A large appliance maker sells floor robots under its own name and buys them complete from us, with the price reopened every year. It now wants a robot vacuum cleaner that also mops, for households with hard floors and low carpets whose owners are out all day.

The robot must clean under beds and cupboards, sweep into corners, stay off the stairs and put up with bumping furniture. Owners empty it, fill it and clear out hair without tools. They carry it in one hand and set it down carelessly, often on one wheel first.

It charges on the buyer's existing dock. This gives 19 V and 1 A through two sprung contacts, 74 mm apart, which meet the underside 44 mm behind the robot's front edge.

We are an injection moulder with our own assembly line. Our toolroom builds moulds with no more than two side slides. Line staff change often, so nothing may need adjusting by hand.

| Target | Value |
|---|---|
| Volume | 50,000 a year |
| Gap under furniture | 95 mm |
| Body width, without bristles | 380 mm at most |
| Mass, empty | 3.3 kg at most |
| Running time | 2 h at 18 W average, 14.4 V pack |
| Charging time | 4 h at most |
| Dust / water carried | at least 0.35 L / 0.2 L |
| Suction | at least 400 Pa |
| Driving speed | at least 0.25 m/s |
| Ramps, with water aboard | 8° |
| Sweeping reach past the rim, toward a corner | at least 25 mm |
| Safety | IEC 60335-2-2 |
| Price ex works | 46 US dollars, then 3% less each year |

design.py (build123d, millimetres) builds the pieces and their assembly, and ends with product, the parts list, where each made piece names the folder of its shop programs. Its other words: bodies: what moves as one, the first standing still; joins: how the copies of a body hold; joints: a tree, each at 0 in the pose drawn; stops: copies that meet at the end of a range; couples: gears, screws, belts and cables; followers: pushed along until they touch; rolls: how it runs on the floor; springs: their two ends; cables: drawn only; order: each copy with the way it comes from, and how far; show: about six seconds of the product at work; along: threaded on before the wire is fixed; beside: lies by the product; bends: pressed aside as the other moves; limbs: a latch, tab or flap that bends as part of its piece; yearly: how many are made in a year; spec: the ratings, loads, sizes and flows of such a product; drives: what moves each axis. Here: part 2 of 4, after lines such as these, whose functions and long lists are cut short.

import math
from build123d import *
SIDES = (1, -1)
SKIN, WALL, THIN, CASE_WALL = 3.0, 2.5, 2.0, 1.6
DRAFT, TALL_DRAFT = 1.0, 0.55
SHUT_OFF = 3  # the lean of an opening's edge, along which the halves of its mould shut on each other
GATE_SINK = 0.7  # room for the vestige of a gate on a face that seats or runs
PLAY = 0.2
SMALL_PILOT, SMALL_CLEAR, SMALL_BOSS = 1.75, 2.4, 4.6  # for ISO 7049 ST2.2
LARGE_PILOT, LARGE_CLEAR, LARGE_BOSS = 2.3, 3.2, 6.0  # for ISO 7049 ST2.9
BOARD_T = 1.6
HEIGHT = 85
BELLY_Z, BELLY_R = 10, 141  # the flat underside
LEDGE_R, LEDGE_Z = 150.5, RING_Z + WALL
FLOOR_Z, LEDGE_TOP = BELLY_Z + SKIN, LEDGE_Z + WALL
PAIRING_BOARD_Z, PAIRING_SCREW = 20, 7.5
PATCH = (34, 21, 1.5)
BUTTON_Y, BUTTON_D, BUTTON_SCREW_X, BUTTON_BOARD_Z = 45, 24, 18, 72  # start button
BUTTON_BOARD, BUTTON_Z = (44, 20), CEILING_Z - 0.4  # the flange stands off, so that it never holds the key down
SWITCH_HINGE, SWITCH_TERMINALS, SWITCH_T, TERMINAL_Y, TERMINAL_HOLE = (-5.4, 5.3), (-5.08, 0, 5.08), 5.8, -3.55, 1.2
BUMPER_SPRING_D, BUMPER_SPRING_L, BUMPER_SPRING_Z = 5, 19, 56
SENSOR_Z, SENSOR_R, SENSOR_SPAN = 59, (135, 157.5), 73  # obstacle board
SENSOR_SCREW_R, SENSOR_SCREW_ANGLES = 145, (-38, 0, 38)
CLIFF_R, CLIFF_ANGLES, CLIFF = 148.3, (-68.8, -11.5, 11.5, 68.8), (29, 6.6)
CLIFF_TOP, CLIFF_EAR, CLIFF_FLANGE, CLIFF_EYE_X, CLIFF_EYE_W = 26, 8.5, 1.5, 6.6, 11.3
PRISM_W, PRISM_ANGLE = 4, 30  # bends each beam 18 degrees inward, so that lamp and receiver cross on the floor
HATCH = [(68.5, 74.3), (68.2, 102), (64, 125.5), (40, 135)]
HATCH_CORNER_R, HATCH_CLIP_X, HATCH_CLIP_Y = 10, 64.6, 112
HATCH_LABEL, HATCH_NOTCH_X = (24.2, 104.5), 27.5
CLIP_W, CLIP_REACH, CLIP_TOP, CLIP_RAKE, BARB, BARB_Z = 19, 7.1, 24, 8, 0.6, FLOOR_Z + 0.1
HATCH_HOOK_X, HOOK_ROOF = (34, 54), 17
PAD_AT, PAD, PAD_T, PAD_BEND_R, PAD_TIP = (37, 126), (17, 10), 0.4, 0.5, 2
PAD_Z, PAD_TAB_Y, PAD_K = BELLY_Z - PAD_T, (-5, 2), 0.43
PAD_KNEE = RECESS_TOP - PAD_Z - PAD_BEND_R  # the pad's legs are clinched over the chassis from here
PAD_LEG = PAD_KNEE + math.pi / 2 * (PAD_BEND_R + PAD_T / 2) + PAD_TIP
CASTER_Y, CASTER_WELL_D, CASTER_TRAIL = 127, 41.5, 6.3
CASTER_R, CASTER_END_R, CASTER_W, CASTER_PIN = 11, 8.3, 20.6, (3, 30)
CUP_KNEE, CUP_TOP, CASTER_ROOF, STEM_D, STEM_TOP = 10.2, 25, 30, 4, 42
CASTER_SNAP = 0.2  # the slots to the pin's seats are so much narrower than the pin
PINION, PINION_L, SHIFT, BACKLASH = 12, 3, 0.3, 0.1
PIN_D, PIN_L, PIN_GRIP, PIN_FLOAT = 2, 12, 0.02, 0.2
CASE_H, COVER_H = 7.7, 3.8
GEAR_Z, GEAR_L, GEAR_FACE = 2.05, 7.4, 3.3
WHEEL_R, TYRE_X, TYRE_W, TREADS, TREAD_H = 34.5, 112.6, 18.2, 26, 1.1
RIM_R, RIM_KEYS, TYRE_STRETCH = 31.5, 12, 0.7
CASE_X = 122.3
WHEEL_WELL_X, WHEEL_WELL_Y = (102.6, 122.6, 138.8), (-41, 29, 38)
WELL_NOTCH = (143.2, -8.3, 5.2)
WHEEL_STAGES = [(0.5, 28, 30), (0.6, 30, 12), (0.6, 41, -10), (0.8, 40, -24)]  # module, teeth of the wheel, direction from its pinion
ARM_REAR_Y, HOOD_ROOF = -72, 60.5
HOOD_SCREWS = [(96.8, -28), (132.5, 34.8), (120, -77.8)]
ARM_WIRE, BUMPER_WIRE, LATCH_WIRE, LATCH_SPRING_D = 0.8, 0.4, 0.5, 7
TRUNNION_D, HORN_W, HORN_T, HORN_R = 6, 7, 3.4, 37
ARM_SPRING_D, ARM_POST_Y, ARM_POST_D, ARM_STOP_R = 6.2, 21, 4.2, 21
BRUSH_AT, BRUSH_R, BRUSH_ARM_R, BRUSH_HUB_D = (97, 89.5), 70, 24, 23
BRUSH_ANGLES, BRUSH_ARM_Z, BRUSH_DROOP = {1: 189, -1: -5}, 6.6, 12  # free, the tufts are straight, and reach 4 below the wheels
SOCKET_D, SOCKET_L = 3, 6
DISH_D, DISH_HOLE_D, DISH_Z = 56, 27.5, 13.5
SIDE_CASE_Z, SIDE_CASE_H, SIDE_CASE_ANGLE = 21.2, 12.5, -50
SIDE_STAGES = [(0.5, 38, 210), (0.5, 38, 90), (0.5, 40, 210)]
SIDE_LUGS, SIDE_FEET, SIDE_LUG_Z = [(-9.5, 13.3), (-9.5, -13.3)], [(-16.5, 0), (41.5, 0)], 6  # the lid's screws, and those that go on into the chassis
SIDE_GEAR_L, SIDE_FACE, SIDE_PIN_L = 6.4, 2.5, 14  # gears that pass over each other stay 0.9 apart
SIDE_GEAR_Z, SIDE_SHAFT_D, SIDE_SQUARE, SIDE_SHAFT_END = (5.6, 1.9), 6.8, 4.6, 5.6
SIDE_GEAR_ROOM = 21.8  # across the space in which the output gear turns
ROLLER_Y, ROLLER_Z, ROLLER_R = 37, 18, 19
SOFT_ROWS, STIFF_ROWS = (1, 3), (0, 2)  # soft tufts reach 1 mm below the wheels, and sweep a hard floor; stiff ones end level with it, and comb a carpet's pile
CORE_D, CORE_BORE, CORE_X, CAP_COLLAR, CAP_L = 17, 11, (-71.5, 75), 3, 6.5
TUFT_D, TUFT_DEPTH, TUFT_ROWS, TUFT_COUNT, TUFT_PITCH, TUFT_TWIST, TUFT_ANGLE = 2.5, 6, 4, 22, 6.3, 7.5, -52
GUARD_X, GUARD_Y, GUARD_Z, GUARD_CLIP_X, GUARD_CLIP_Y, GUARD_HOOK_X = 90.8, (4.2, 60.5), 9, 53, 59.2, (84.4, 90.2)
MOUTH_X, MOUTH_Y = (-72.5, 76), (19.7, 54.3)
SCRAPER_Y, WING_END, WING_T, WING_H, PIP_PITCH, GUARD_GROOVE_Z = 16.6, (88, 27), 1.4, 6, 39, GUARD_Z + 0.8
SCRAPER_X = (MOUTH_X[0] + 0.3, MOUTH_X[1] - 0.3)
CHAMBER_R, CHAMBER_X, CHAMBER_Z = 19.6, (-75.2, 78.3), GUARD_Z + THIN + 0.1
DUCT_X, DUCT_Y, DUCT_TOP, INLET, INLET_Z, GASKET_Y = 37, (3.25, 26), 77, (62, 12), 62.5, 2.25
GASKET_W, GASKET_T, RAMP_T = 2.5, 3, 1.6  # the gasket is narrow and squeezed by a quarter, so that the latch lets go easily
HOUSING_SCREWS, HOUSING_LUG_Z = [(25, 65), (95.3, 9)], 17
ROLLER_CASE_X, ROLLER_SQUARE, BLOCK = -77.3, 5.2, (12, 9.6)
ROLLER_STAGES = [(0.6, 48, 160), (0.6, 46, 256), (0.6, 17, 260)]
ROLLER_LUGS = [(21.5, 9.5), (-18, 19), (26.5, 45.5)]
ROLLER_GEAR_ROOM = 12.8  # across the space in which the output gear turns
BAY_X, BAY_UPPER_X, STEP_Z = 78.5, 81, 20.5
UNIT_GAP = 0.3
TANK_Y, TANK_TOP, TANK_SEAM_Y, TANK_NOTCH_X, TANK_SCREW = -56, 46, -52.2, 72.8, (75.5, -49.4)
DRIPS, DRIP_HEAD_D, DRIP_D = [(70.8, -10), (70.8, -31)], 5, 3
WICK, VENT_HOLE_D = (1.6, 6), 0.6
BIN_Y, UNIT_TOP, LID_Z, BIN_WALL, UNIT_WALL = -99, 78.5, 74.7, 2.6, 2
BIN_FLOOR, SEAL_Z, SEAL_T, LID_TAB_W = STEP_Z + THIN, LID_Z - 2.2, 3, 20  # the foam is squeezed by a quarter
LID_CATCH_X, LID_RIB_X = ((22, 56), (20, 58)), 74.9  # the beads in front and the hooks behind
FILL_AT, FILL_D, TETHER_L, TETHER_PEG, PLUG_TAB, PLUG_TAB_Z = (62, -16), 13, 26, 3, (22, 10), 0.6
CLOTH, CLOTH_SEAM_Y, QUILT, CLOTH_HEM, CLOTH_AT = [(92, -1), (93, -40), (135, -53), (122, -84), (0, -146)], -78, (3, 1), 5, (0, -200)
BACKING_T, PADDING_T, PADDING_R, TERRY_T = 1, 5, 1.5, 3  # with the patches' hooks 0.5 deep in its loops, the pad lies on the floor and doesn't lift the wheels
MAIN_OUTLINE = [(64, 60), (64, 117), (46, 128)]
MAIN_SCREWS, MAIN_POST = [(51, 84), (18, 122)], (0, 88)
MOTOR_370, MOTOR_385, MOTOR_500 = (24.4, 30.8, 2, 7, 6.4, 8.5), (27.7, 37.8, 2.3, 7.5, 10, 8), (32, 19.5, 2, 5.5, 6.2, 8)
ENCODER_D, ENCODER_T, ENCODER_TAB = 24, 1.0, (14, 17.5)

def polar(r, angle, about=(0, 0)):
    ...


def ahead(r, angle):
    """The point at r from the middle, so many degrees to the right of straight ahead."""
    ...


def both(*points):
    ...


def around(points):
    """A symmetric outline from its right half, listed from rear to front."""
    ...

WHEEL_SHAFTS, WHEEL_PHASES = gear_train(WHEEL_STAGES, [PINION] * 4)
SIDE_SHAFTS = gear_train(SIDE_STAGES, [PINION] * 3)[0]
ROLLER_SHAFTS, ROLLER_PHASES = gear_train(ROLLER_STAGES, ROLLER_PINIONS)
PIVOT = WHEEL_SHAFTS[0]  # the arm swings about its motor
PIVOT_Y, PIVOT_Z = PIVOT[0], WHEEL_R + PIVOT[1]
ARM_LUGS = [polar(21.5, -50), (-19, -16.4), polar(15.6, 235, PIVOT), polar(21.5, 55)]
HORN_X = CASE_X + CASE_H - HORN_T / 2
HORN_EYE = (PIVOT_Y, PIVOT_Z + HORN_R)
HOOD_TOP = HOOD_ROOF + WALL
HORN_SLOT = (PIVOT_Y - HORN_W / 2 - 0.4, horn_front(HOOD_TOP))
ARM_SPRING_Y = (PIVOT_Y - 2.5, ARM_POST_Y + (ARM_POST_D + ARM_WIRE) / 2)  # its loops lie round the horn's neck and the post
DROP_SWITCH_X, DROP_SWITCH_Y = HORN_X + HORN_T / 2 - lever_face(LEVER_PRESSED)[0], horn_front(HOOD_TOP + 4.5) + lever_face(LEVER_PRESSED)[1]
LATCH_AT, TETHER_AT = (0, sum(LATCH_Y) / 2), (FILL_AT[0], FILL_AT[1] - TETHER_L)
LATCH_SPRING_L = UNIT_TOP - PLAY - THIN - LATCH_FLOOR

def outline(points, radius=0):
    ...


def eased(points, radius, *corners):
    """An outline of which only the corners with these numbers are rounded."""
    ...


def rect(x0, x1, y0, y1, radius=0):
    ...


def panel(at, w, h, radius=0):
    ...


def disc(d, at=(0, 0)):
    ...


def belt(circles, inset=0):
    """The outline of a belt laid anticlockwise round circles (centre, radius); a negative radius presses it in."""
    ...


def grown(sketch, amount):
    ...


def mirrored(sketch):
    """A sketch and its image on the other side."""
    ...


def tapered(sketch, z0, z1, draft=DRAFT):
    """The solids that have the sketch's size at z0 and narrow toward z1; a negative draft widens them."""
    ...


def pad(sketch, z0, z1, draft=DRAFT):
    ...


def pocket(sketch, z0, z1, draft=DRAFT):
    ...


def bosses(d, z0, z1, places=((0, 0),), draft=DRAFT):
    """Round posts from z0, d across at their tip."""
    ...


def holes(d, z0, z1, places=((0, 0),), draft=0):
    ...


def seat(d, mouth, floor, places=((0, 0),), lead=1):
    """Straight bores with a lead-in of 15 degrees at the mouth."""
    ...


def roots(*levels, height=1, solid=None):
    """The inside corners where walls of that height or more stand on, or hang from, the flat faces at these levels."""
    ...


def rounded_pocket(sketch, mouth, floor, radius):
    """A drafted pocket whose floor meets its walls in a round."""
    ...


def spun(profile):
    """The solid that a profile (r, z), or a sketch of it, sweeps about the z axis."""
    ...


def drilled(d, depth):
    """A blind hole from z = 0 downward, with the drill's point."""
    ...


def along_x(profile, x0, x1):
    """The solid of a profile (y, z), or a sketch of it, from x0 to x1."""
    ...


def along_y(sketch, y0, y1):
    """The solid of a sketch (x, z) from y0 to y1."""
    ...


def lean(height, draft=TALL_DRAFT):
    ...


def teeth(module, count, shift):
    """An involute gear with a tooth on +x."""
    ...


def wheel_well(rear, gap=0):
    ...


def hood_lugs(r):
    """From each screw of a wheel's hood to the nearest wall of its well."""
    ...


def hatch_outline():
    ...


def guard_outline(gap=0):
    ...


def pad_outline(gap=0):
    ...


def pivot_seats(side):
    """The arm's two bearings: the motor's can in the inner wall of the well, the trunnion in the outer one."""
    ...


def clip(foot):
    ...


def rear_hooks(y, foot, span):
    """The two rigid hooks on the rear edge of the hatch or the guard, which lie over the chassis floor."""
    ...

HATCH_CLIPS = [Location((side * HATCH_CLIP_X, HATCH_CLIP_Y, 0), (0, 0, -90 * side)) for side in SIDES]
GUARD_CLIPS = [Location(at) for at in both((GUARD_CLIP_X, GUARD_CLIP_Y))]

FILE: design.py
def make_battery_hatch():
    top = BELLY_Z + THIN
    with BuildPart() as hatch:
        pad(hatch_outline() - disc(CASTER_WELL_D + 1.6, (0, CASTER_Y)), BELLY_Z, top, 0)
        pocket([Pos(*at) * pad_outline(0.4) for at in both(PAD_AT)], BELLY_Z, top, 0)
        pocket(mirrored(panel((HATCH_NOTCH_X, HATCH[0][1]), 5.6, 2.4)), BELLY_Z, top, 0)
        pocket(rect(-HATCH_LABEL[0], HATCH_LABEL[0], HATCH[0][1] + 1.4, HATCH_LABEL[1]), BELLY_Z, BELLY_Z + 0.3, 0)
        pocket(mirrored(panel((HATCH_CLIP_X + 6.4, HATCH_CLIP_Y), 10, CLIP_W + 0.8)), BELLY_Z, top, 0)
        add(rear_hooks(HATCH[0][1], BELLY_Z + 1, HATCH_HOOK_X))
        with Locations(*HATCH_CLIPS):
            add(clip(BELLY_Z))
    return hatch.part


def pad_flat():
    """The charging pad before it is bent: the face, and a leg at each end."""
    face, (y0, y1) = PAD[0] / 2 - PAD_BEND_R - PAD_T, PAD_TAB_Y
    root = face + math.pi / 2 * (PAD_BEND_R + PAD_K * PAD_T)
    tip = root + PAD_LEG - PAD_BEND_R - PAD_T
    return around([(tip, y0), (tip, y1), (face - 0.5, y1), (PAD[0] / 2 - 4.5, PAD[1] / 2)]), (face + root) / 2


def make_charging_pad(clinched=True):
    bend, (y0, y1) = PAD_BEND_R + PAD_T, PAD_TAB_Y
    face, ring = PAD[0] / 2 - bend, disc(2 * bend) - disc(2 * PAD_BEND_R)
    leg = [Pos(face, bend) * (ring & rect(0, 2, -2, 0)), rect(face + PAD_BEND_R, face + bend, bend, PAD_KNEE if clinched else PAD_LEG)]
    if clinched:
        leg += [Pos(face, PAD_KNEE) * (ring & rect(0, 2, 0, 2)), rect(face - PAD_TIP, face, PAD_KNEE + PAD_BEND_R, PAD_KNEE + bend)]
    with BuildPart() as contact:
        pad(outline(around([(face, y0), (face, y1), (face - 0.5, y1), (PAD[0] / 2 - 4.5, PAD[1] / 2)])), 0, PAD_T, 0)
        add([along_y(sketch, y0, y1) for section in leg for sketch in mirrored(section)])
    return contact.part


def make_battery_cushion():
    with BuildPart() as cushion:
        pad(panel((0, 0), 60, 8, 2), 0, 3, 0)
    return cushion.part


def make_hook_patch():
    with BuildPart() as patch:
        pad(panel((0, 0), *PATCH[:2], 1), 0, PATCH[2], 0)
    return patch.part


def cloth_outline():
    front, waist, tip, flank, rear = CLOTH
    with BuildSketch() as sketch:
        with BuildLine():
            Polyline(*[(-x, y) for x, y in (flank, tip, waist, front)], front, waist, tip, flank)
            ThreePointArc(flank, rear, (-flank[0], flank[1]))
        make_face()
        fillet([v for v in sketch.vertices() if min(abs(v.Y - y) for _, y in (waist, flank)) < 1e-3], 20)
        fillet([v for v in sketch.vertices() if min(abs(v.Y - y) for _, y in (tip, front)) < 1e-3], 6)
    return sketch.sketch

def make_mop_backing():
    """Loop fabric, which the hook patches hold."""
    with BuildPart() as backing:
        pad(cloth_outline(), 0, BACKING_T, 0)
    return backing.part


def make_mop_padding():
    with BuildPart() as padding:
        pad(grown(cloth_outline(), -TERRY_T), 0, PADDING_T, 0)
    return padding.part


def quilting(top):
    """The valley that the seam across the mop pulls into a face."""
    half, depth = QUILT
    return along_x([(CLOTH_SEAM_Y - 2 * half, top + depth), (CLOTH_SEAM_Y, top - depth), (CLOTH_SEAM_Y + 2 * half, top + depth)], -200, 200)


def mop_form(foot):
    """The padding's shape under the terry, which rounds its edge."""
    form = tapered(grown(cloth_outline(), -TERRY_T), foot, PADDING_T, 0)[0]
    return form.fillet(PADDING_R, form.faces().sort_by(Axis.Z)[-1].edges()) - quilting(PADDING_T)


def make_mop_cloth():
    """Microfibre terry, drawn over the padding, overlocked to the backing all round and quilted once across."""
    top, hem = PADDING_T + TERRY_T, grown(cloth_outline(), -CLOTH_HEM)
    with BuildPart() as cloth:
        pad(cloth_outline(), 0, top, 0)
        fillet(cloth.faces().sort_by(Axis.Z)[-1].edges(), TERRY_T + PADDING_R)
        add([mop_form(0), quilting(top)], mode=Mode.SUBTRACT)
        pocket(grown(hem, 0.8) - hem, top, top - 0.4, 0)  # the hem's stitches pull it in
    return cloth.part


# Cliff sensors and boards

def cliff_board_outline():
    x, y = CLIFF[0] / 2 - 0.5, CLIFF[1] / 2 - 0.3
    return around([(5, -CLIFF_EAR - 3.5), (x - 2, -5), (x, -y), (x, y)])


def make_cliff_lens():
    x, y, top, floor = CLIFF_EYE_W - 0.2, CLIFF[1] - 0.4, CLIFF_FLANGE, LEDGE_Z + 1.3 - CLIFF_TOP
    thick, thin = CLIFF_EYE_X - PRISM_W / 2, CLIFF_EYE_X + PRISM_W / 2
    prism = outline([(thick - 0.1, floor), (thin, floor), (thick, floor + PRISM_W * math.tan(math.radians(PRISM_ANGLE)))])
    with BuildPart() as lens:
        pad([panel(at, x, y, 1) for at in both((CLIFF_EYE_X, 0))], top, LEDGE_Z + 0.1 - CLIFF_TOP, TALL_DRAFT)
        pad(outline(around([(4, -CLIFF_EAR - 3), (11, -y / 2 - 1), (11, -y / 2 + 0.5)])), 0, top, 0)
        pocket([panel(at, x - 2.3, y - 2.3, 0.5) for at in both((CLIFF_EYE_X, 0))], top, floor, TALL_DRAFT)
        add([along_y(wedge, 0.8 - y / 2, y / 2 - 0.8) for wedge in mirrored(prism)])
        holes(SMALL_CLEAR, 0, top, [(0, -CLIFF_EAR)])
    return lens.part


def make_cliff_board():
    with BuildPart() as board:
        pad(outline(cliff_board_outline()), 0, BOARD_T, 0)
        holes(SMALL_CLEAR, 0, BOARD_T, [(0, -CLIFF_EAR)])
    return board.part


def make_main_board():
    with BuildPart() as board:
        pad(outline(around(MAIN_OUTLINE)), 0, BOARD_T, 0)
        holes(SMALL_CLEAR, 0, BOARD_T, both(*MAIN_SCREWS))
    return board.part


def make_obstacle_board():
    with BuildPart() as board:
        sector = outline([(0, 0), *(ahead(260, SENSOR_SPAN * f) for f in (1, 0, -1))])
        pad((disc(2 * SENSOR_R[1]) - disc(2 * SENSOR_R[0])) & sector, 0, BOARD_T, 0)
        holes(SMALL_CLEAR, 0, BOARD_T, [ahead(SENSOR_SCREW_R, angle) for angle in SENSOR_SCREW_ANGLES])
        holes(TERMINAL_HOLE, 0, BOARD_T, [at for side in SIDES for at in bump_terminals(side)])
    return board.part


def make_button_board():
    with BuildPart() as board:
        pad(panel((0, 0), *BUTTON_BOARD), 0, BOARD_T, 0)
        holes(SMALL_CLEAR, 0, BOARD_T, both((BUTTON_SCREW_X, 0)))
    return board.part


def make_pairing_board():
    with BuildPart() as board:
        pad(rect(-6.5, 6.5, -PAIRING_SCREW - 3.5, 4.4), 0, BOARD_T, 0)
        holes(SMALL_CLEAR, 0, BOARD_T, [(0, -PAIRING_SCREW)])
    return board.part


def make_encoder_board():
    with BuildPart() as board:
        pad([disc(ENCODER_D), rect(-ENCODER_TAB[0] / 2, ENCODER_TAB[0] / 2, 0, ENCODER_TAB[1], 1)], 0, ENCODER_T, 0)
        fillet([edge for edge in board.edges().filter_by(Axis.Z) if 0 < edge.center().Y < ENCODER_D / 2], 1.5)
        holes(7, 0, ENCODER_T)
        holes(2.2, 0, ENCODER_T, both((MOTOR_370[5], 0)))
    return board.part


# Caster

def make_caster_cup():
    r, axle = CASTER_WELL_D / 2 - 0.8, CASTER_R
    inside, length = disc(2 * r - 3.4), CASTER_PIN[1] + 0.6
    roller_way = rect(-r, CASTER_R - CASTER_TRAIL + 0.9, -CASTER_W / 2 - 0.5, CASTER_W / 2 + 0.5, 3)
    with BuildPart() as cup:
        with BuildSketch() as profile:
            with BuildLine():
                ThreePointArc((6, 6.3), (14, 7.4), (r, CUP_KNEE))
                Polyline((r, CUP_KNEE), (r - lean(CUP_TOP - CUP_KNEE), CUP_TOP), (0, CUP_TOP), (0, 6.3), (6, 6.3))
            make_face()
        add(spun(profile.sketch))
        coring = disc(2 * r - 3.8) - grown(roller_way, 1.8)
        pocket(coring, CUP_TOP, axle + 3.2)
        fillet(roots(axle + 3.2), 0.8)
        pocket(disc(2 * r - 4.6) - grown(roller_way, 2.2) - rect(-30, 3.6 - CASTER_TRAIL, -30, 30), axle + 4.2, axle - 0.3)
        bosses(STEM_D + 2 * THIN, CUP_TOP - 1, CASTER_ROOF - 0.1)
        fillet(roots(axle - 0.3, CUP_TOP), THIN / 2)
        rounded_pocket(roller_way & inside, 5, 2 * CASTER_R + 1, THIN / 2)
        # the pin snaps up into its seats
        add(along_y(disc(CASTER_PIN[0], (-CASTER_TRAIL, axle)), -length / 2, length / 2), mode=Mode.SUBTRACT)
        pocket(panel((-CASTER_TRAIL, 0), CASTER_PIN[0] - CASTER_SNAP, length), axle, 5, -3)
        holes(STEM_D - 0.05, axle, CASTER_ROOF)
        holes(6.4, axle + 8, 2 * CASTER_R + 2.2)
    return cup.part


def make_caster_roller():
    half, bore = CASTER_W / 2, (CASTER_PIN[0] + PLAY) / 2
    with BuildPart() as roller:
        with BuildSketch() as profile:
            with BuildLine():
                ThreePointArc((CASTER_END_R, -half), (CASTER_R, 0), (CASTER_END_R, half))
                Polyline((CASTER_END_R, half), (bore + lean(half), half), (bore, 0), (bore + lean(half), -half), (CASTER_END_R, -half))
            make_face()
        add(spun(profile.sketch))
        for side in SIDES:
            pocket(disc(2 * CASTER_END_R - 2.4) - disc(2 * bore + 3.6), side * half, side, TALL_DRAFT)
    return roller.part


def stem_profile(groove=True):
    r, top = STEM_D / 2, STEM_TOP - 2 * CASTER_R - 2.2
    neck = [(r, top + 0.2), (1.6, top + 0.2), (1.6, top + 0.85), (r, top + 0.85)] if groove else []
    return [(0, -1.2), (2.7, -1.2), (3, -0.9), (3, 0), (r, 0), *neck, (r, top + 1.9), (r - 0.4, top + 2.3), (0, top + 2.3)]


def make_caster_stem():
    with BuildPart() as stem:
        add(spun(stem_profile()))  # groove for DIN 6799 3.2
    return stem.part


# Gears and their cases

def make_pinion(module, shaft):
    with BuildPart() as pinion:
        pad(teeth(module, PINION, SHIFT), 0, PINION_L, 0)
        seat(shaft - 0.06, 0, PINION_L, lead=0.4)
    return pinion.part


def make_stepped_gear(module, count, next_module, face=GEAR_FACE, length=GEAR_L):
    """A wheel on z = 0, with the next stage's pinion above it."""
    with BuildPart() as gear:
        pad(teeth(module, count, -SHIFT), 0, face, 0)
        pad(teeth(next_module, PINION, SHIFT), face, length, 0)
        web, hub = module * (count - 3.1) - 3, next_module * (PINION + 3) + 1
        if web > hub + 3:
            pocket(disc(web) - disc(hub), face, face - 1, 0)
        holes(PIN_D + PLAY, 0, length)
    return gear.part


def make_motor_pinion():
    return make_pinion(WHEEL_STAGES[0][0], MOTOR_370[2])


def make_roller_pinion():
    return make_pinion(ROLLER_STAGES[0][0], MOTOR_385[2])


def make_first_gear():
    return make_stepped_gear(*WHEEL_STAGES[0][:2], WHEEL_STAGES[1][0])


def make_second_gear():
    return make_stepped_gear(*WHEEL_STAGES[1][:2], WHEEL_STAGES[2][0])


def make_third_gear():
    return make_stepped_gear(*WHEEL_STAGES[2][:2], WHEEL_STAGES[3][0])


def make_brush_step_gear():
    return make_stepped_gear(*SIDE_STAGES[0][:2], SIDE_STAGES[1][0], SIDE_FACE, SIDE_GEAR_L)


def make_roller_step_gear():
    return make_stepped_gear(*ROLLER_STAGES[0][:2], ROLLER_STAGES[1][0])


def make_axle_gear():
    module, count, _ = WHEEL_STAGES[3]
    with BuildPart() as gear:
        pad(teeth(module, count, -SHIFT), 0, 3.7, 0)
        web = disc(module * (count - 8)) - disc(10)
        pocket(web, 0, GATE_SINK, 0)
        pocket(web, 3.7, GATE_SINK + 2.2, 0)
        seat(4.42, 3.7, 0, lead=0.4)
    return gear.part


def make_roller_idler():
    module, count, _ = ROLLER_STAGES[1]
    with BuildPart() as gear:
        pad(teeth(module, count, -SHIFT), 0, 3.5, 0)
        pocket(disc(module * (count - 8)) - disc(7), 3.5, 2.2, 0)
        bosses(4.3, 3.5, GEAR_L)
        holes(PIN_D + PLAY, 0, GEAR_L)
    return gear.part


def make_roller_gear():
    module, count, _ = ROLLER_STAGES[2]
    shoulder = GEAR_Z + GEAR_L + 2.3
    with BuildPart() as gear:
        pad(teeth(module, count, SHIFT), 0, 3.5, 0)
        bosses(7.65, 3.5, shoulder, draft=TALL_DRAFT)
        pad(panel((0, 0), ROLLER_SQUARE, ROLLER_SQUARE, 0.6), shoulder, shoulder + 7)
        chamfer(gear.faces().sort_by(Axis.Z)[-1].edges(), 0.4)
        holes(3.6, 0, shoulder - 1.5, draft=TALL_DRAFT)
        holes(2, shoulder + 7, shoulder + 0.5)
    return gear.part


def brush_beads(tip, gap=0):
    """The beads on the square of a side brush's shaft, which catch in the hub; they ramp both ways, and are as high as will strip from the mould."""
    flat, crest = SIDE_SQUARE / 2 - 0.2, SIDE_SQUARE / 2 + 0.22 + gap / 4
    return along_y(outline(around([(flat, tip + 0.3 - gap), (crest, tip + 1 - gap), (crest, tip + 1.2 + gap), (flat, tip + 1.85 + 3 * gap)])), -1.5 - 2 * gap, 1.5 + 2 * gap)


def make_brush_gear():
    """The output gear of a side brush, in one with its shaft; z = 0 is the underside of the case."""
    module, count, _ = SIDE_STAGES[2]
    low, end = SIDE_GEAR_Z[1], SIDE_SHAFT_END - SIDE_CASE_Z
    with BuildPart() as gear:
        pad(teeth(module, count, -SHIFT), low, low + 2.8, 0)
        bosses(SIDE_SHAFT_D - 0.2, low, end + 7.5, draft=TALL_DRAFT)
        pad(panel((0, 0), SIDE_SQUARE, SIDE_SQUARE, 0.6), end + 7.5, end, TALL_DRAFT)
        chamfer(gear.faces().sort_by(Axis.Z)[0].edges(), 0.3)
        add(brush_beads(end))
        pocket(panel((0, 0), 2.2, 8), end - 1, end + 6.2, TALL_DRAFT)  # the two prongs spring
        bosses(5, low + 2.8, SIDE_CASE_H - PLAY)
        bosses(3.8, SIDE_CASE_H - PLAY, SIDE_LID_TOP, draft=0)
        holes(1.8, SIDE_LID_TOP, 0, draft=TALL_DRAFT)
        holes(2, end, -1.5, draft=TALL_DRAFT)
    return gear.part


def motor_screws(motor, at, way):
    """A motor's two face screws, square to the way to its first gear."""
    return [polar(motor[5], way + 90 * side, at) for side in SIDES]


def gear_case(circles, lugs, pins, motor, motor_at, way):
    """The tub of a gear case, with its motor's seat and the seats of its pins."""
    pad(belt(circles), CASE_H, 0)
    pocket(belt(circles, CASE_WALL), CASE_H, CASE_WALL)
    bosses(SMALL_BOSS, CASE_H, 0, lugs)
    fillet(roots(CASE_WALL), CASE_WALL / 2)
    bosses(4.4, CASE_WALL, GEAR_Z - 0.15, pins, 0)
    seat(PIN_D - PIN_GRIP, GEAR_Z - 0.15, 0, pins, 0.3)
    holes(motor[4] + 0.1, 0, CASE_WALL, [motor_at])
    holes(2.8, 0, CASE_WALL, motor_screws(motor, motor_at, way))


def gear_cover(circles, lugs, pins):
    """The cover of a gear case, where it lies on the case. The last pin, which bears most, locates it, and the first clocks it.
    All but the last stand in slots that point at it: these take up the shrinkage, and still bear the push of the teeth."""
    top, mouth = CASE_H + COVER_H, GEAR_Z + GEAR_L + 0.15
    pad(belt(circles), CASE_H, top)
    pocket(belt(circles, CASE_WALL), CASE_H, top - CASE_WALL)
    bosses(SMALL_BOSS, CASE_H, top, lugs)
    fillet(roots(top - CASE_WALL), CASE_WALL / 2)
    bosses(4.4, top - CASE_WALL, mouth, pins, 0)
    bosses(4.4, top, PIN_L + 1.3, pins, 0)
    seat(PIN_D + 0.02, mouth, PIN_L + PLAY, pins[-1:], 0.6)
    for (x, y), play in zip(pins[:-1], (0.02, 0.15)):
        way = math.degrees(math.atan2(pins[-1][1] - y, pins[-1][0] - x))
        slot = belt([(polar(side * PIN_FLOAT, way, (x, y)), (PIN_D + play) / 2) for side in SIDES])
        pocket(slot, mouth, PIN_L + PLAY, 0)
        pocket(slot, mouth + 0.6, mouth, -15)
    holes(SMALL_CLEAR, CASE_H, top, lugs)


# Drive wheels. Case and cover lie with the axle at the origin and z outboard.

ARM_OUTLINE = [(PIVOT, 14.3), ((PIVOT[0] + 14, PIVOT[1] - 38.5), -25), ((0, 0), 20), (WHEEL_SHAFTS[3], 15.3), (WHEEL_SHAFTS[2], 12)]
BUSH, BUSH_Z = (8, 4, 4), (-8, 1.5)
AXLE_X = 105.5


def make_right_wheel_case():
    sleeve = WHEEL_WELL_X[0] - CASE_X
    horn = [(-HORN_W / 2, 13.2), (HORN_W / 2, 14.4), (HORN_W / 2, HORN_R - 3.6), (1.3, HORN_R - 3.3), (1.3, HORN_R + 2.8),
            (-2.3, HORN_R + 2.8), (-2.3, HORN_R + 1.8), (-1.3, HORN_R + 1), (-1.3, HORN_R - 1.5), (-HORN_W / 2, HORN_R - 4.5)]
    with BuildPart() as case:
        gear_case(ARM_OUTLINE, ARM_LUGS, WHEEL_SHAFTS[1:4], MOTOR_370, PIVOT, WHEEL_STAGES[0][2])
        pad(disc(27.6, PIVOT) - disc(MOTOR_370[0] + PLAY, PIVOT), 0, sleeve, TALL_DRAFT)
        pad(Pos(PIVOT) * outline(horn), CASE_H, CASE_H - HORN_T)  # for the spring, the lower stop and the switch
        pad(rect(-3, 3, 19.2, ARM_STOP_R), CASE_H, 0)  # over the axle: takes the robot's weight into the hood
        pad([Pos(PIVOT) * (outline(horn) & panel((side * (HORN_W - CASE_WALL) / 2, 10), CASE_WALL, 21)) for side in SIDES], CASE_H - HORN_T, 0)
        bosses(3.8, 0, -1, WHEEL_SHAFTS[2:4])  # close the pins' seats
        # the axle's bearings, and a ring that keeps hair from them
        bosses(11.4, 0, BUSH_Z[0])
        bosses(11.4, CASE_WALL, BUSH_Z[1] + BUSH[2])
        pad(disc(21) - disc(18.2), 0, -4.5)
        fillet(roots(CASE_WALL), CASE_WALL / 2)
        feet = roots(0, height=2).sort_by(SortBy.RADIUS)
        fillet(feet[:-1], 0.7)
        fillet(feet[-1], 0.3)  # the sleeve stands nearly flush with the wall
        holes(6, BUSH_Z[0], 1, draft=TALL_DRAFT)
        holes(5.9, 1, BUSH_Z[1])
        seat(BUSH[0] - 0.06, BUSH_Z[0], BUSH_Z[0] + BUSH[2])
        seat(BUSH[0] - 0.06, BUSH_Z[1] + BUSH[2], BUSH_Z[1])
        holes(SMALL_PILOT, CASE_H, 1, ARM_LUGS)
    return case.part


def make_right_wheel_cover():
    top, wall = CASE_H + COVER_H, WHEEL_WELL_X[2] - CASE_X
    with BuildPart() as cover:
        gear_cover(ARM_OUTLINE, ARM_LUGS, WHEEL_SHAFTS[1:4])
        add(spun([(0, GEAR_Z + GEAR_L + PLAY), (4, GEAR_Z + GEAR_L + PLAY), (4, top - 1), (4.5, top), (2.7, top + 1.5), (2.6, wall - 0.8), (0, wall - 0.8)]))
        holes(3.2, CASE_H, wall - 2)
        bosses(TRUNNION_D + 2.6, top, wall + 0.1, [PIVOT])
        bosses(TRUNNION_D, wall + 0.1, wall + 3, [PIVOT], 0)
        holes(TRUNNION_D - 2.2, CASE_H, wall + 1.6, [PIVOT], DRAFT)
    return cover.part


def make_left_wheel_case():
    with BuildPart() as case:
        add(make_right_wheel_case().mirror(Plane.XY))
    return case.part


def make_left_wheel_cover():
    with BuildPart() as cover:
        add(make_right_wheel_cover().mirror(Plane.XY))
    return cover.part


def axle_profile():
    """From the hub's knurl over the journal and the gear's knurl to the tail."""
    gear = CASE_X + GEAR_Z + GEAR_L - 3.7 - AXLE_X
    return [(0, 0), (1.4, 0), (1.75, 0.6), (1.75, 8.2), (1.98, 8.7), (1.98, gear - 0.2), (2.25, gear + 0.3), (2.25, gear + 3.4), (1.5, gear + 3.8), (1.5, gear + 7.7), (1.2, gear + 8), (0, gear + 8)]


def make_axle():
    with BuildPart() as axle:
        add(spun(axle_profile()))
    return axle.part


def rim_keys(gap=0):
    key = along_x([(-2.3 - gap, -1.4 - gap), (2.3 + gap, -1.4 - gap), (2.5 + gap, 0), (2.3 + gap, 1.4 + gap), (-2.3 - gap, 1.4 + gap), (-2.5 - gap, 0)], RIM_R - 1.2, RIM_R + 0.7 + gap)
    return [key.rotate(Axis.Z, 360 * k / RIM_KEYS) for k in range(RIM_KEYS)]


def rim_line():
    """The rim's seat for the tyre, which falls to both sides for draft."""
    edge = RIM_R - lean(TYRE_W / 2, 1.5)
    return [(edge, -TYRE_W / 2), (RIM_R, 0), (edge, TYRE_W / 2)]


def make_wheel_hub():
    half = TYRE_W / 2
    web, nose = 1 - half, CASE_X + BUSH_Z[0] - 0.3 - TYRE_X
    with BuildPart() as hub:
        add(spun([(0, web), (RIM_R - 4, web), (RIM_R - 3, -half), *rim_line(), (RIM_R - THIN, half), (RIM_R - THIN - lean(TYRE_W, DRAFT), web + THIN), (0, web + THIN)]))
        add(rim_keys())
        bosses(8, web + 1, nose)
        pad(disc(16.8) - disc(13), web + 1, half - 1.5, TALL_DRAFT)
        with PolarLocations(0, 6):
            pad(rect(7.6, RIM_R - 1.5, -0.8, 0.8), web + 1, half - 6, TALL_DRAFT)
        rib_ends = [edge for edge in hub.edges() if abs(edge.length - (half - 6 - web - THIN)) < 0.1 and abs(edge.center().Z - (half - 6 + web + THIN) / 2) < 0.1]
        fillet(roots(web + THIN) + rib_ends, THIN / 2)
        seat(3.45, nose, web)
        holes(4.6, web, web + 1.6, draft=DRAFT)
    return hub.part


def make_tyre():
    half, base, pitch = TYRE_W / 2, WHEEL_R - TREAD_H, 2 * math.pi * WHEEL_R / TREADS
    a = pitch / 2 - 0.6
    shoulder = [(-a, 4.9), (a, 4.9), (a, half + 1), (-a, half + 1)]
    middle = [(-a + 1.1, 0.4), (a - 1.1, 0.4), (a + 0.2, 3.9), (-a - 0.2, 3.9)]
    swapped = [(-a - 0.2, 0.4), (a + 0.2, 0.4), (a - 1.1, 3.9), (-a + 1.1, 3.9)]
    with BuildPart() as tyre:
        add(spun([*((r - TYRE_STRETCH, z) for r, z in rim_line()), (base, half), (base, -half)]))
        blocks = []
        for k in range(TREADS):
            for side in SIDES:
                blocks += [along_x([(y, side * z) for y, z in points], base - 0.8, WHEEL_R + 1).rotate(Axis.Z, 360 * (k + shift) / TREADS)
                           for points, shift in ((shoulder, 0), (swapped if k % 2 else middle, 0.5))]
        add(blocks)
        add(spun([(RIM_R - 2, -half), (WHEEL_R - 0.7, -half), (WHEEL_R, 1.5 - half), (WHEEL_R, half - 1.5), (WHEEL_R - 0.7, half), (RIM_R - 2, half)]), mode=Mode.INTERSECT)
        add(rim_keys(0.05), mode=Mode.SUBTRACT)
    return tyre.part


def drum(r, x0, x1, radius):
    """The hood's bulge over the tyre, with draft on its cheeks."""
    solid = spun(eased([(0, x0), (r, x0 + lean(r, DRAFT)), (r, x1 - lean(r, DRAFT)), (0, x1)], radius, 1, 2)).moved(Plane.YZ.location).moved(Location((0, 0, WHEEL_R)))
    return solid & tapered(rect(0, 200, -100, 100), HOOD_ROOF - 1.5, HEIGHT, 0)[0]


def make_right_wheel_hood():
    x0, x1, x2 = WHEEL_WELL_X
    with BuildPart() as hood:
        pad(wheel_well(ARM_REAR_Y, WALL + 0.2), PIVOT_Z, HOOD_TOP, TALL_DRAFT)
        add(drum(WHEEL_R + 1.8 + WALL, x0 - 2.6, x1 + 2.6, 1.2 + WALL))
        pad(hood_lugs(3.2), PIVOT_Z, PIVOT_Z + WALL, 0)
        pad(rect(x2, WELL_NOTCH[0] + 2.5, WELL_NOTCH[1] - 3, WELL_NOTCH[2] + 3, 1), PIVOT_Z, PIVOT_Z + WALL, 0)
        pocket(wheel_well(ARM_REAR_Y, 0.3), PIVOT_Z, HOOD_ROOF, TALL_DRAFT)
        fillet(roots(HOOD_ROOF), 0.9)
        add(drum(WHEEL_R + 1.8, x0 - 0.4, x1 + 0.4, 1.2), mode=Mode.SUBTRACT)
        add(pivot_seats(1), mode=Mode.SUBTRACT)
        pocket(rect(HORN_X - HORN_T / 2 - 0.8, HORN_X + HORN_T / 2 + 0.8, *HORN_SLOT), HOOD_ROOF - 1, HOOD_TOP, 0)  # its front end stops the drop
        pad(rect(CASE_X + 2, x2 + 1, -1.2, 1.2), HOOD_ROOF + 0.5, WHEEL_R + ARM_STOP_R)
        bosses(ARM_POST_D - 0.06, HOOD_TOP - 1, HORN_EYE[1] + 2.8, [(HORN_X, ARM_POST_Y)], TALL_DRAFT)
        pad(rect(HORN_X - 1, HORN_X + 1, ARM_POST_Y - 8, ARM_POST_Y + 8), HOOD_TOP - 1, HORN_EYE[1] - ARM_SPRING_D / 2 - 0.5)
        bosses(1.9, HOOD_TOP, HOOD_TOP + 3, [(DROP_SWITCH_X + dx, DROP_SWITCH_Y) for dx in (-3.25, 3.25)], 0)
        holes(LARGE_CLEAR, PIVOT_Z, PIVOT_Z + WALL, HOOD_SCREWS)
    return hood.part


def make_left_wheel_hood():
    with BuildPart() as hood:
        add(make_right_wheel_hood().mirror(Plane.YZ))
    return hood.part


def spring_tube(d, wire, length):
    """The room that a coil spring takes as fitted."""
    with BuildPart() as spring:
        pad(disc(d) - disc(d - 2 * wire), 0, length, 0)
    return spring.part


def make_arm_spring():
    return spring_tube(ARM_SPRING_D, ARM_WIRE, ARM_SPRING_Y[1] - ARM_SPRING_Y[0])


def make_bumper_spring():
    return spring_tube(BUMPER_SPRING_D, BUMPER_WIRE, BUMPER_SPRING_L)


def make_latch_spring():
    return spring_tube(LATCH_SPRING_D, LATCH_WIRE, LATCH_SPRING_L)


# Side brushes

SIDE_OUTLINE = [(SIDE_SHAFTS[k], 12.8) for k in (3, 1, 0, 2)]
SIDE_PINS = SIDE_SHAFTS[1:3]
SIDE_LID_TOP = SIDE_CASE_H + THIN


def side_lugs():
    """From each screw of a side brush's gear case toward the shaft at its end of the case."""
    shafts = [min(SIDE_SHAFTS[::3], key=lambda shaft: math.dist(shaft, at)) for at in SIDE_LUGS + SIDE_FEET]
    return [belt([(at, 2.5), (((at[0] + x) / 2, (at[1] + y) / 2), 3)]) for at, (x, y) in zip(SIDE_LUGS + SIDE_FEET, shafts)]


def make_brush_case():
    with BuildPart() as case:
        pad(belt(SIDE_OUTLINE), SIDE_CASE_H, 0)
        pad(side_lugs(), SIDE_CASE_H, SIDE_LUG_Z)
        pocket(belt(SIDE_OUTLINE, CASE_WALL), SIDE_CASE_H, CASE_WALL)
        for at, z in zip(SIDE_PINS, SIDE_GEAR_Z):
            bosses(4.3, 1, z - 0.15, [at])
        fillet(roots(CASE_WALL), CASE_WALL / 2)
        pocket(disc(SIDE_GEAR_ROOM) & disc(7, SIDE_PINS[0]), SIDE_GEAR_Z[0], CASE_WALL)  # the output gear passes the tall boss
        bosses(SIDE_SHAFT_D + 3.6, 0, -6)
        bosses(SIDE_SHAFT_D + 3, 1, SIDE_GEAR_Z[1] - 0.1, draft=0)
        holes(SIDE_SHAFT_D + 0.25, 2, -6, draft=TALL_DRAFT)
        for at, z in zip(SIDE_PINS, SIDE_GEAR_Z):
            seat(PIN_D - PIN_GRIP, z - 0.15, 0, [at], 0.3)
        holes(SMALL_PILOT, SIDE_LUG_Z, SIDE_CASE_H, SIDE_LUGS)
        holes(SMALL_CLEAR, SIDE_LUG_Z, SIDE_CASE_H, SIDE_FEET)
    return case.part


def make_brush_case_lid():
    """The gears' pins locate it on the case; it is screwed down on both sides of the output shaft."""
    top = SIDE_LID_TOP
    with BuildPart() as lid:
        pad(belt(SIDE_OUTLINE), SIDE_CASE_H, top, 0)
        pad(side_lugs(), SIDE_CASE_H, top, 0)
        for at, z in zip(SIDE_PINS, SIDE_GEAR_Z):
            bosses(4.3, SIDE_CASE_H, z + SIDE_GEAR_L + 0.15, [at])
        for at, z in zip(SIDE_PINS, SIDE_GEAR_Z):
            seat(PIN_D + 0.02, z + SIDE_GEAR_L + 0.15, top, [at], 0.3)
        holes(4, 0, top)
        holes(MOTOR_500[4] + 0.1, 0, top, SIDE_SHAFTS[:1])
        holes(2.8, 0, top, motor_screws(MOTOR_500, SIDE_SHAFTS[0], SIDE_STAGES[0][2]))
        holes(SMALL_CLEAR, 0, top, SIDE_LUGS + SIDE_FEET)
    return lid.part


def tuft_socket(arm):
    """The mouth of an arm's socket; z points out along the tuft."""
    way = Vector(*polar(math.cos(math.radians(BRUSH_DROOP)), 120 * arm), -math.sin(math.radians(BRUSH_DROOP)))
    return Plane((*polar(BRUSH_ARM_R, 120 * arm), BRUSH_ARM_Z), x_dir=(*polar(1, 120 * arm + 90), 0), z_dir=way).location


def arm_z(r):
    """The height of an arm's axis."""
    return BRUSH_ARM_Z + (BRUSH_ARM_R - r) * math.tan(math.radians(BRUSH_DROOP))


def make_brush_hub(sockets=True):
    r, top = BRUSH_HUB_D / 2, DISH_Z - 0.5
    root = r - 3 - BRUSH_ARM_R
    arm = spun([(0, root), (2.5, root), (2.4, -6.5), (2.7, -6), (2.7, -0.4), (2.3, 0), (0, 0.6)])
    with BuildPart() as hub:
        with BuildSketch() as profile:
            with BuildLine():
                ThreePointArc((4, 2.6), (8.6, 3.8), (r - 0.1, 6.9))
                Polyline((r - 0.1, 6.9), (r, arm_z(r)), (r - 0.15, top), (0, top), (0, 2.6), (4, 2.6))
            make_face()
        add(spun(profile.sketch))
        add([tuft_socket(k) * arm for k in range(3)])
        add(spun([(4.6, top + 1), (4.8, 5), (7.6, 5.6), (r - 2.1, 7.6), (r - 1.9, top + 1)]), mode=Mode.SUBTRACT)
        pocket(panel((0, 0), SIDE_SQUARE + 0.06, SIDE_SQUARE + 0.06, 0.5), SIDE_SHAFT_END + 7.5, SIDE_SHAFT_END - 0.3, TALL_DRAFT)
        add(brush_beads(SIDE_SHAFT_END, 0.04), mode=Mode.SUBTRACT)
        if sockets:
            with Locations(*(tuft_socket(k) for k in range(3))):
                add(drilled(SOCKET_D, SOCKET_L), mode=Mode.SUBTRACT)
    return hub.part


# Roller

def tuft_places(rows=SOFT_ROWS + STIFF_ROWS):
    """Each tuft's x along the core and its angle: rows that form shallow Vs."""
    middle = (CORE_X[1] - CORE_X[0]) / 2
    return [(middle + side * (k + 0.5) * TUFT_PITCH, TUFT_ANGLE - k * TUFT_TWIST + 360 * row / TUFT_ROWS)
            for row in rows for k in range(TUFT_COUNT // 2) for side in SIDES]


def radial(z, angle):
    return Plane((0, 0, z), x_dir=(0, 0, 1), z_dir=(*polar(1, angle), 0)).location


def make_roller_core():
    """A solid rod: each tuft's fold and staple seat on the floor of a blind hole."""
    length = CORE_X[1] - CORE_X[0]
    with BuildPart() as core:
        pad(disc(CORE_D), 0, length, 0)
        with Locations(*(radial(*at) * Pos(0, 0, CORE_D / 2) for at in tuft_places())):
            add(drilled(TUFT_D, TUFT_DEPTH), mode=Mode.SUBTRACT)
        with Locations(upright((0, 0), length), upright((0, 0), 0, way=-1)):
            add(drilled(CORE_BORE, CAP_L - CAP_COLLAR), mode=Mode.SUBTRACT)
    return core.part


def roller_cap():
    """A collar, and the plug that goes into the core."""
    bore = CORE_BORE / 2
    add(spun([(0, 0), (6.2, 0), (6.7, 0.5), (6.7, CAP_COLLAR), (bore - 0.05, CAP_COLLAR), (bore - 0.05, CAP_L - 0.6), (bore - 0.4, CAP_L), (0, CAP_L)]))


def make_roller_drive_cap():
    with BuildPart() as cap:
        roller_cap()
        pocket(panel((0, 0), ROLLER_SQUARE + 0.25, ROLLER_SQUARE + 0.25, 0.5), 0, CAP_L)
        pocket(panel((0, 0), ROLLER_SQUARE + 0.05, ROLLER_SQUARE + 0.05, 0.5), 4.6, 0, -9)  # lets the roller be swung out for cleaning
    return cap.part


def make_roller_idle_cap():
    with BuildPart() as cap:
        roller_cap()
        pocket(disc(8.2) - disc(5.8), CAP_L, CAP_L / 2, TALL_DRAFT)
        seat(3.16, 0, CAP_L - 1, lead=0.5)
    return cap.part


def roller_pin_profile():
    """A knurl for the cap, and the journal."""
    return [(0, 0), (1.3, 0), (1.6, 0.6), (1.6, 4.9), (1.48, 5.4), (1.48, 13.2), (1.2, 13.5), (0, 13.5)]


def make_roller_pin():
    with BuildPart() as pin:
        add(spun(roller_pin_profile()))
    return pin.part


def make_roller_bearing():
    w, length = BLOCK
    with BuildPart() as block:
        pad(rect(-w / 2, w / 2, CHAMBER_Z - ROLLER_Z, w / 2, 1), 0, length, TALL_DRAFT)
        pocket(rect(1.3 - w / 2, w / 2 - 1.3, CHAMBER_Z - ROLLER_Z + 1.3, w / 2 - 1.3, 0.6) - disc(6.4), length, THIN, TALL_DRAFT)
        holes(3.2, 0, length)
    return block.part

def arch(r, foot):
    """The chamber's section: a half round over the roller, on walls that splay from its axis down to foot."""
    splay = lean(ROLLER_Z - foot, DRAFT)
    with BuildSketch() as sketch:
        with BuildLine():
            ThreePointArc((ROLLER_Y + r, ROLLER_Z), (ROLLER_Y, ROLLER_Z + r), (ROLLER_Y - r, ROLLER_Z))
            Polyline((ROLLER_Y - r, ROLLER_Z), (ROLLER_Y - r - splay, foot), (ROLLER_Y + r + splay, foot), (ROLLER_Y + r, ROLLER_Z))
        make_face()
    return sketch.sketch


def duct_inlet(gap=0):
    return panel((0, INLET_Z), INLET[0] + 2 * gap, INLET[1] + 2 * gap, 4 + gap)


def case_screws():
    return [(ROLLER_Y + y, ROLLER_Z + z) for y, z in ROLLER_LUGS[:2]]


def make_roller_housing():
    (x0, x1), (w, length), lugs = CHAMBER_X, BLOCK, HOUSING_LUG_Z
    (front_x, front_y), (rear_x, rear_y) = HOUSING_SCREWS
    duct, nest = rect(-DUCT_X, DUCT_X, *DUCT_Y, 3), rect(x1 - 2, x1 + length + 0.6, ROLLER_Y - w / 2 - 0.3, ROLLER_Y + w / 2 + 0.3)
    with BuildPart() as housing:
        add(along_x(arch(CHAMBER_R + WALL, CHAMBER_Z), ROLLER_CASE_X, 100) & tapered(rect(-100, x1 + 2.3, -50, 100), CHAMBER_Z, HEIGHT)[0])
        pad(duct, FLOOR_Z + PLAY, DUCT_TOP, TALL_DRAFT)
        fillet(housing.edges(Select.NEW).filter_by_position(Axis.Z, FLOOR_Z + 1, DUCT_TOP), THIN / 2)
        add(along_y(duct_inlet(GASKET_W + 1), GASKET_Y, DUCT_Y[0] + 1.4))
        pad(grown(nest, 1.8), CHAMBER_Z, ROLLER_Z + w / 2 + PLAY + THIN)
        fillet(housing.edges(Select.NEW).filter_by_position(Axis.Z, CHAMBER_Z + 1, DUCT_TOP), THIN / 2)
        for y, z in case_screws():
            add(tapered(rect(ROLLER_CASE_X - 2, ROLLER_CASE_X + 8, y - 2.3, y + 2.3), z + 2.3, lugs, -TALL_DRAFT)[0] & tapered(rect(ROLLER_CASE_X, 0, -50, 100), 0, HEIGHT, 0)[0])
        # lugs
        pad(mirrored(belt([((front_x, front_y), 3.5), ((front_x, front_y - 9), 6)])), lugs, lugs + 3.5)
        pad(mirrored(belt([((rear_x, rear_y), 3.5), ((68, rear_y + 3), 4.5)])) + mirrored(rect(65.5, 74, rear_y + 3, rear_y + 9)), lugs, lugs + 3.5)
        holes(SMALL_CLEAR, lugs, lugs + THIN, both(*HOUSING_SCREWS))
        holes(SMALL_BOSS, lugs + THIN, lugs + 3.5, both(*HOUSING_SCREWS))
        # chamber, duct and the bearing's nest
        chamber = along_x(arch(CHAMBER_R, CHAMBER_Z - 1), -100, 100) & tapered(rect(x0 - 0.3, x1 + 0.3, -50, 100), CHAMBER_Z - 2, HEIGHT, TALL_DRAFT)[0]
        add(chamber.fillet(THIN / 2, chamber.edges().filter_by(GeomType.ELLIPSE)), mode=Mode.SUBTRACT)
        pocket(grown(duct, -THIN), CHAMBER_Z - 1, DUCT_TOP - THIN, TALL_DRAFT)
        fillet(roots(DUCT_TOP - THIN), THIN / 2)
        pocket(nest, CHAMBER_Z - 1, ROLLER_Z + w / 2 + PLAY, TALL_DRAFT)
        add(along_y(duct_inlet(), 0, DUCT_Y[0] + 4), mode=Mode.SUBTRACT)
        add(along_x(disc(11.6, (ROLLER_Y, ROLLER_Z)), ROLLER_CASE_X - 1, x0 + 1), mode=Mode.SUBTRACT)
        add([along_x(disc(SMALL_PILOT, at), ROLLER_CASE_X - 1, ROLLER_CASE_X + 6) for at in case_screws()], mode=Mode.SUBTRACT)
    return housing.part


RAMP_FOOT, RAMP_HEAD = (ROLLER_Y - CHAMBER_R, CHAMBER_Z + 0.45), (DUCT_Y[0] + THIN + 2.05, INLET_Z - INLET[1] / 2)


def make_duct_ramp():
    """Closes the duct's foot, and leads the dirt from the roller's rim up to the inlet's sill. y runs up its face, which lies on z = 0."""
    length, foot = math.dist(RAMP_FOOT, RAMP_HEAD), DUCT_X - THIN - 0.06
    head = foot - lean(RAMP_HEAD[1] - RAMP_FOOT[1])
    plate = outline(around([(foot, 0), (head, length - 4), (head - 0.6, length)]))
    with BuildPart() as ramp:
        pad(plate, 0, RAMP_T + 2.8, TALL_DRAFT)
        cheeks = (grown(plate, 1) - grown(plate, -1.3)) & rect(-2 * DUCT_X, 2 * DUCT_X, 4, length - 14)  # cemented to the duct's walls
        pocket(grown(plate, 2) - cheeks, RAMP_T, RAMP_T + 2.8, -DRAFT)
    return ramp.part


def make_duct_gasket():
    with BuildPart() as gasket:
        pad(Pos(0, -INLET_Z) * (duct_inlet(GASKET_W) - duct_inlet()), 0, GASKET_T, 0)
    return gasket.part


ROLLER_OUTLINE = [((0, 0), 7.6), (ROLLER_LUGS[0], 2), (ROLLER_SHAFTS[0], 13), (ROLLER_SHAFTS[1], 17.1), (ROLLER_LUGS[1], 2)]


def make_roller_case():
    with BuildPart() as case:
        gear_case(ROLLER_OUTLINE, ROLLER_LUGS, ROLLER_SHAFTS[1:3], MOTOR_385, ROLLER_SHAFTS[0], ROLLER_STAGES[0][2])
        holes(ROLLER_GEAR_ROOM, CASE_H, CASE_WALL, draft=DRAFT)
        bosses(11.3, 0, -2, draft=0)
        bosses(3.8, 0, -1, ROLLER_SHAFTS[1:2])
        bosses(10.8, 1, GEAR_Z + GEAR_L - 3.7)
        holes(8.05, CASE_H, -2, draft=TALL_DRAFT)
        holes(SMALL_CLEAR, 0, CASE_H, ROLLER_LUGS[:2], -TALL_DRAFT)
        holes(SMALL_PILOT, CASE_H, 1, ROLLER_LUGS[2:])
        mirror(about=Plane.XY, mode=Mode.REPLACE)
    return case.part


def make_roller_case_cover():
    with BuildPart() as cover:
        gear_cover(ROLLER_OUTLINE, ROLLER_LUGS, ROLLER_SHAFTS[1:3])
        holes(ROLLER_GEAR_ROOM, CASE_H, CASE_H + COVER_H - CASE_WALL, draft=DRAFT)
        bosses(7, CASE_H + COVER_H - 1, GEAR_Z + GEAR_L + 0.15, draft=0)
        mirror(about=Plane.XY, mode=Mode.REPLACE)
    return cover.part


def make_roller_guard():
    top, (y0, y1) = GUARD_Z + THIN, MOUTH_Y
    with BuildPart() as guard:
        pad(guard_outline(), GUARD_Z, top, 0)
        chamfer(guard.faces().sort_by(Axis.Z)[0].edges(), 0.6)
        add(along_x([(y0, GUARD_Z - 1), (y1, GUARD_Z - 1), (y1, GUARD_Z + 0.5), (y1 + 1.3, top), (y1 + 1.3, top + 1), (y0 - 1.3, top + 1), (y0 - 1.3, top), (y0, GUARD_Z + 0.5)], *MOUTH_X), mode=Mode.SUBTRACT)
        pocket(rect(*MOUTH_X, SCRAPER_Y - 1.6, SCRAPER_Y + 1.6), GUARD_Z, GUARD_GROOVE_Z, 0)
        add(along_x([(SCRAPER_Y - 4.6, GUARD_Z), (SCRAPER_Y - 2.6, GUARD_Z - 0.8), (SCRAPER_Y - 1.6, GUARD_Z - 0.8), (SCRAPER_Y - 1.6, GUARD_Z)], *MOUTH_X))  # backs the scraper
        pocket(rect(1 - GUARD_X, ROLLER_CASE_X + 0.5, ROLLER_Y - 6, ROLLER_Y + 6), top, top - 0.9, 0)  # clears the roller's gear case
        pocket(mirrored(panel((GUARD_CLIP_X, GUARD_CLIP_Y + 0.7), CLIP_W + 0.8, 7)), GUARD_Z - 1, GUARD_GROOVE_Z, 0)
        with Locations(*GUARD_CLIPS):
            add(clip(GUARD_GROOVE_Z))
        add(rear_hooks(GUARD_Y[0], GUARD_Z + 1, GUARD_HOOK_X))
    return guard.part


def scraper_profile():
    """The lip's section (y, z) about its foot in the guard's groove."""
    return [(-1.5, 0.8), (-1.5, -0.4), (3.2, -8.6), (4.2, -8.1), (1.5, -0.4), (1.5, 0.8)]


def make_scraper():
    """A soft lip that rides on three pips, with a wing at each end that folds away at a sill."""
    with BuildPart() as scraper:
        add(along_x(scraper_profile(), *SCRAPER_X))
        for x, side in zip(reversed(SCRAPER_X), SIDES):
            pad(belt([((x - side, 1.2), WING_T / 2), ((side * WING_END[0], WING_END[1] - SCRAPER_Y), WING_T / 2)]), 0, -WING_H)
        pad([panel((sum(SCRAPER_X) / 2 + k * PIP_PITCH, 3.4), 1.2, 0.9) for k in (-1, 0, 1)], -7.6, -GUARD_Z, 0)
    return scraper.part


# Rear unit

def tank_outline(gap=0):
    """The tank's lower tier, notched at its rear corners for the base's tabs."""
    x, notch, front = BAY_X - UNIT_GAP - gap, TANK_NOTCH_X - gap, -UNIT_GAP - gap
    right, left, rear = TANK_SCREW[1] + 3.4 + gap, TANK_SEAM_Y + gap, TANK_Y + gap
    return outline([(notch, rear), (notch, right), (x, right), (x, front), (-x, front), (-x, left), (-notch, left), (-notch, rear)], 0.6)


def make_tank():
    x = BAY_UPPER_X - UNIT_GAP - 0.15
    upper = rect(-x, x, TANK_Y - 0.3, -UNIT_GAP + 0.3, 2.5)
    with BuildPart() as tank:
        pad(tank_outline(), STEP_Z, BELLY_Z, TALL_DRAFT)
        pad(Pos(0, -0.15) * upper, STEP_Z, TANK_TOP, -TALL_DRAFT)
        pocket(Pos(0, -0.15) * grown(upper, -THIN), STEP_Z + THIN, TANK_TOP + 1, -TALL_DRAFT)
        pocket(tank_outline(THIN + 0.3), STEP_Z + THIN + 1, BELLY_Z + THIN, TALL_DRAFT)
        fillet(roots(BELLY_Z + THIN, STEP_Z + THIN), THIN / 2)
        pocket(rect(1 - TANK_NOTCH_X, TANK_NOTCH_X - 1, TANK_SEAM_Y - 0.5, TANK_SEAM_Y + 0.5), BELLY_Z, BELLY_Z + 0.4, 0)
        bosses(SMALL_BOSS - 0.2, STEP_Z + 1, BELLY_Z + 5, [TANK_SCREW])
        holes(SMALL_PILOT, BELLY_Z, STEP_Z + 0.5, [TANK_SCREW])
        holes(DRIP_D, BELLY_Z, BELLY_Z + THIN, both(*DRIPS))
    return tank.part


def make_drip_outlet():
    r, head, bore = DRIP_D / 2 + 0.15, DRIP_HEAD_D / 2, WICK[0] / 2 - 0.05
    with BuildPart() as outlet:
        add(spun([(bore, -1), (head - 0.6, -1), (head, -0.5), (head, 0), (r, 0), (r, THIN), (r + 0.3, THIN), (r + 0.3, THIN + 0.4), (r - 0.3, THIN + 1.8), (bore, THIN + 1.8)]))
    return outlet.part


def bin_outline(gap=0):
    """The bin at its rim."""
    x = BAY_UPPER_X - 0.1 - gap
    return rect(-x, x, BIN_Y + gap, 0.2 - gap, 3.2 - gap)


def lid_windows(rear):
    """In the bin's rim: for the lid's four hooks behind, or for its four beads in front."""
    return [window for x in LID_CATCH_X[rear] for window in mirrored(rect(x - 4.4, x + 4.4, LID_Z - 0.6, LID_Z + THIN - (0 if rear else 0.28)))]


def lid_tab_notch():
    return tapered(panel((0, -1), LID_TAB_W + 0.9, 3), LID_Z - 1, UNIT_TOP, -SHUT_OFF)


def filler_outline(gap=0):
    """The tower that leads through the bin and its lid to the tank; it carries the fill plug and the peg of its tether."""
    return belt([(TETHER_AT, 4.5 + gap), (FILL_AT, FILL_D / 2 + THIN + gap)])
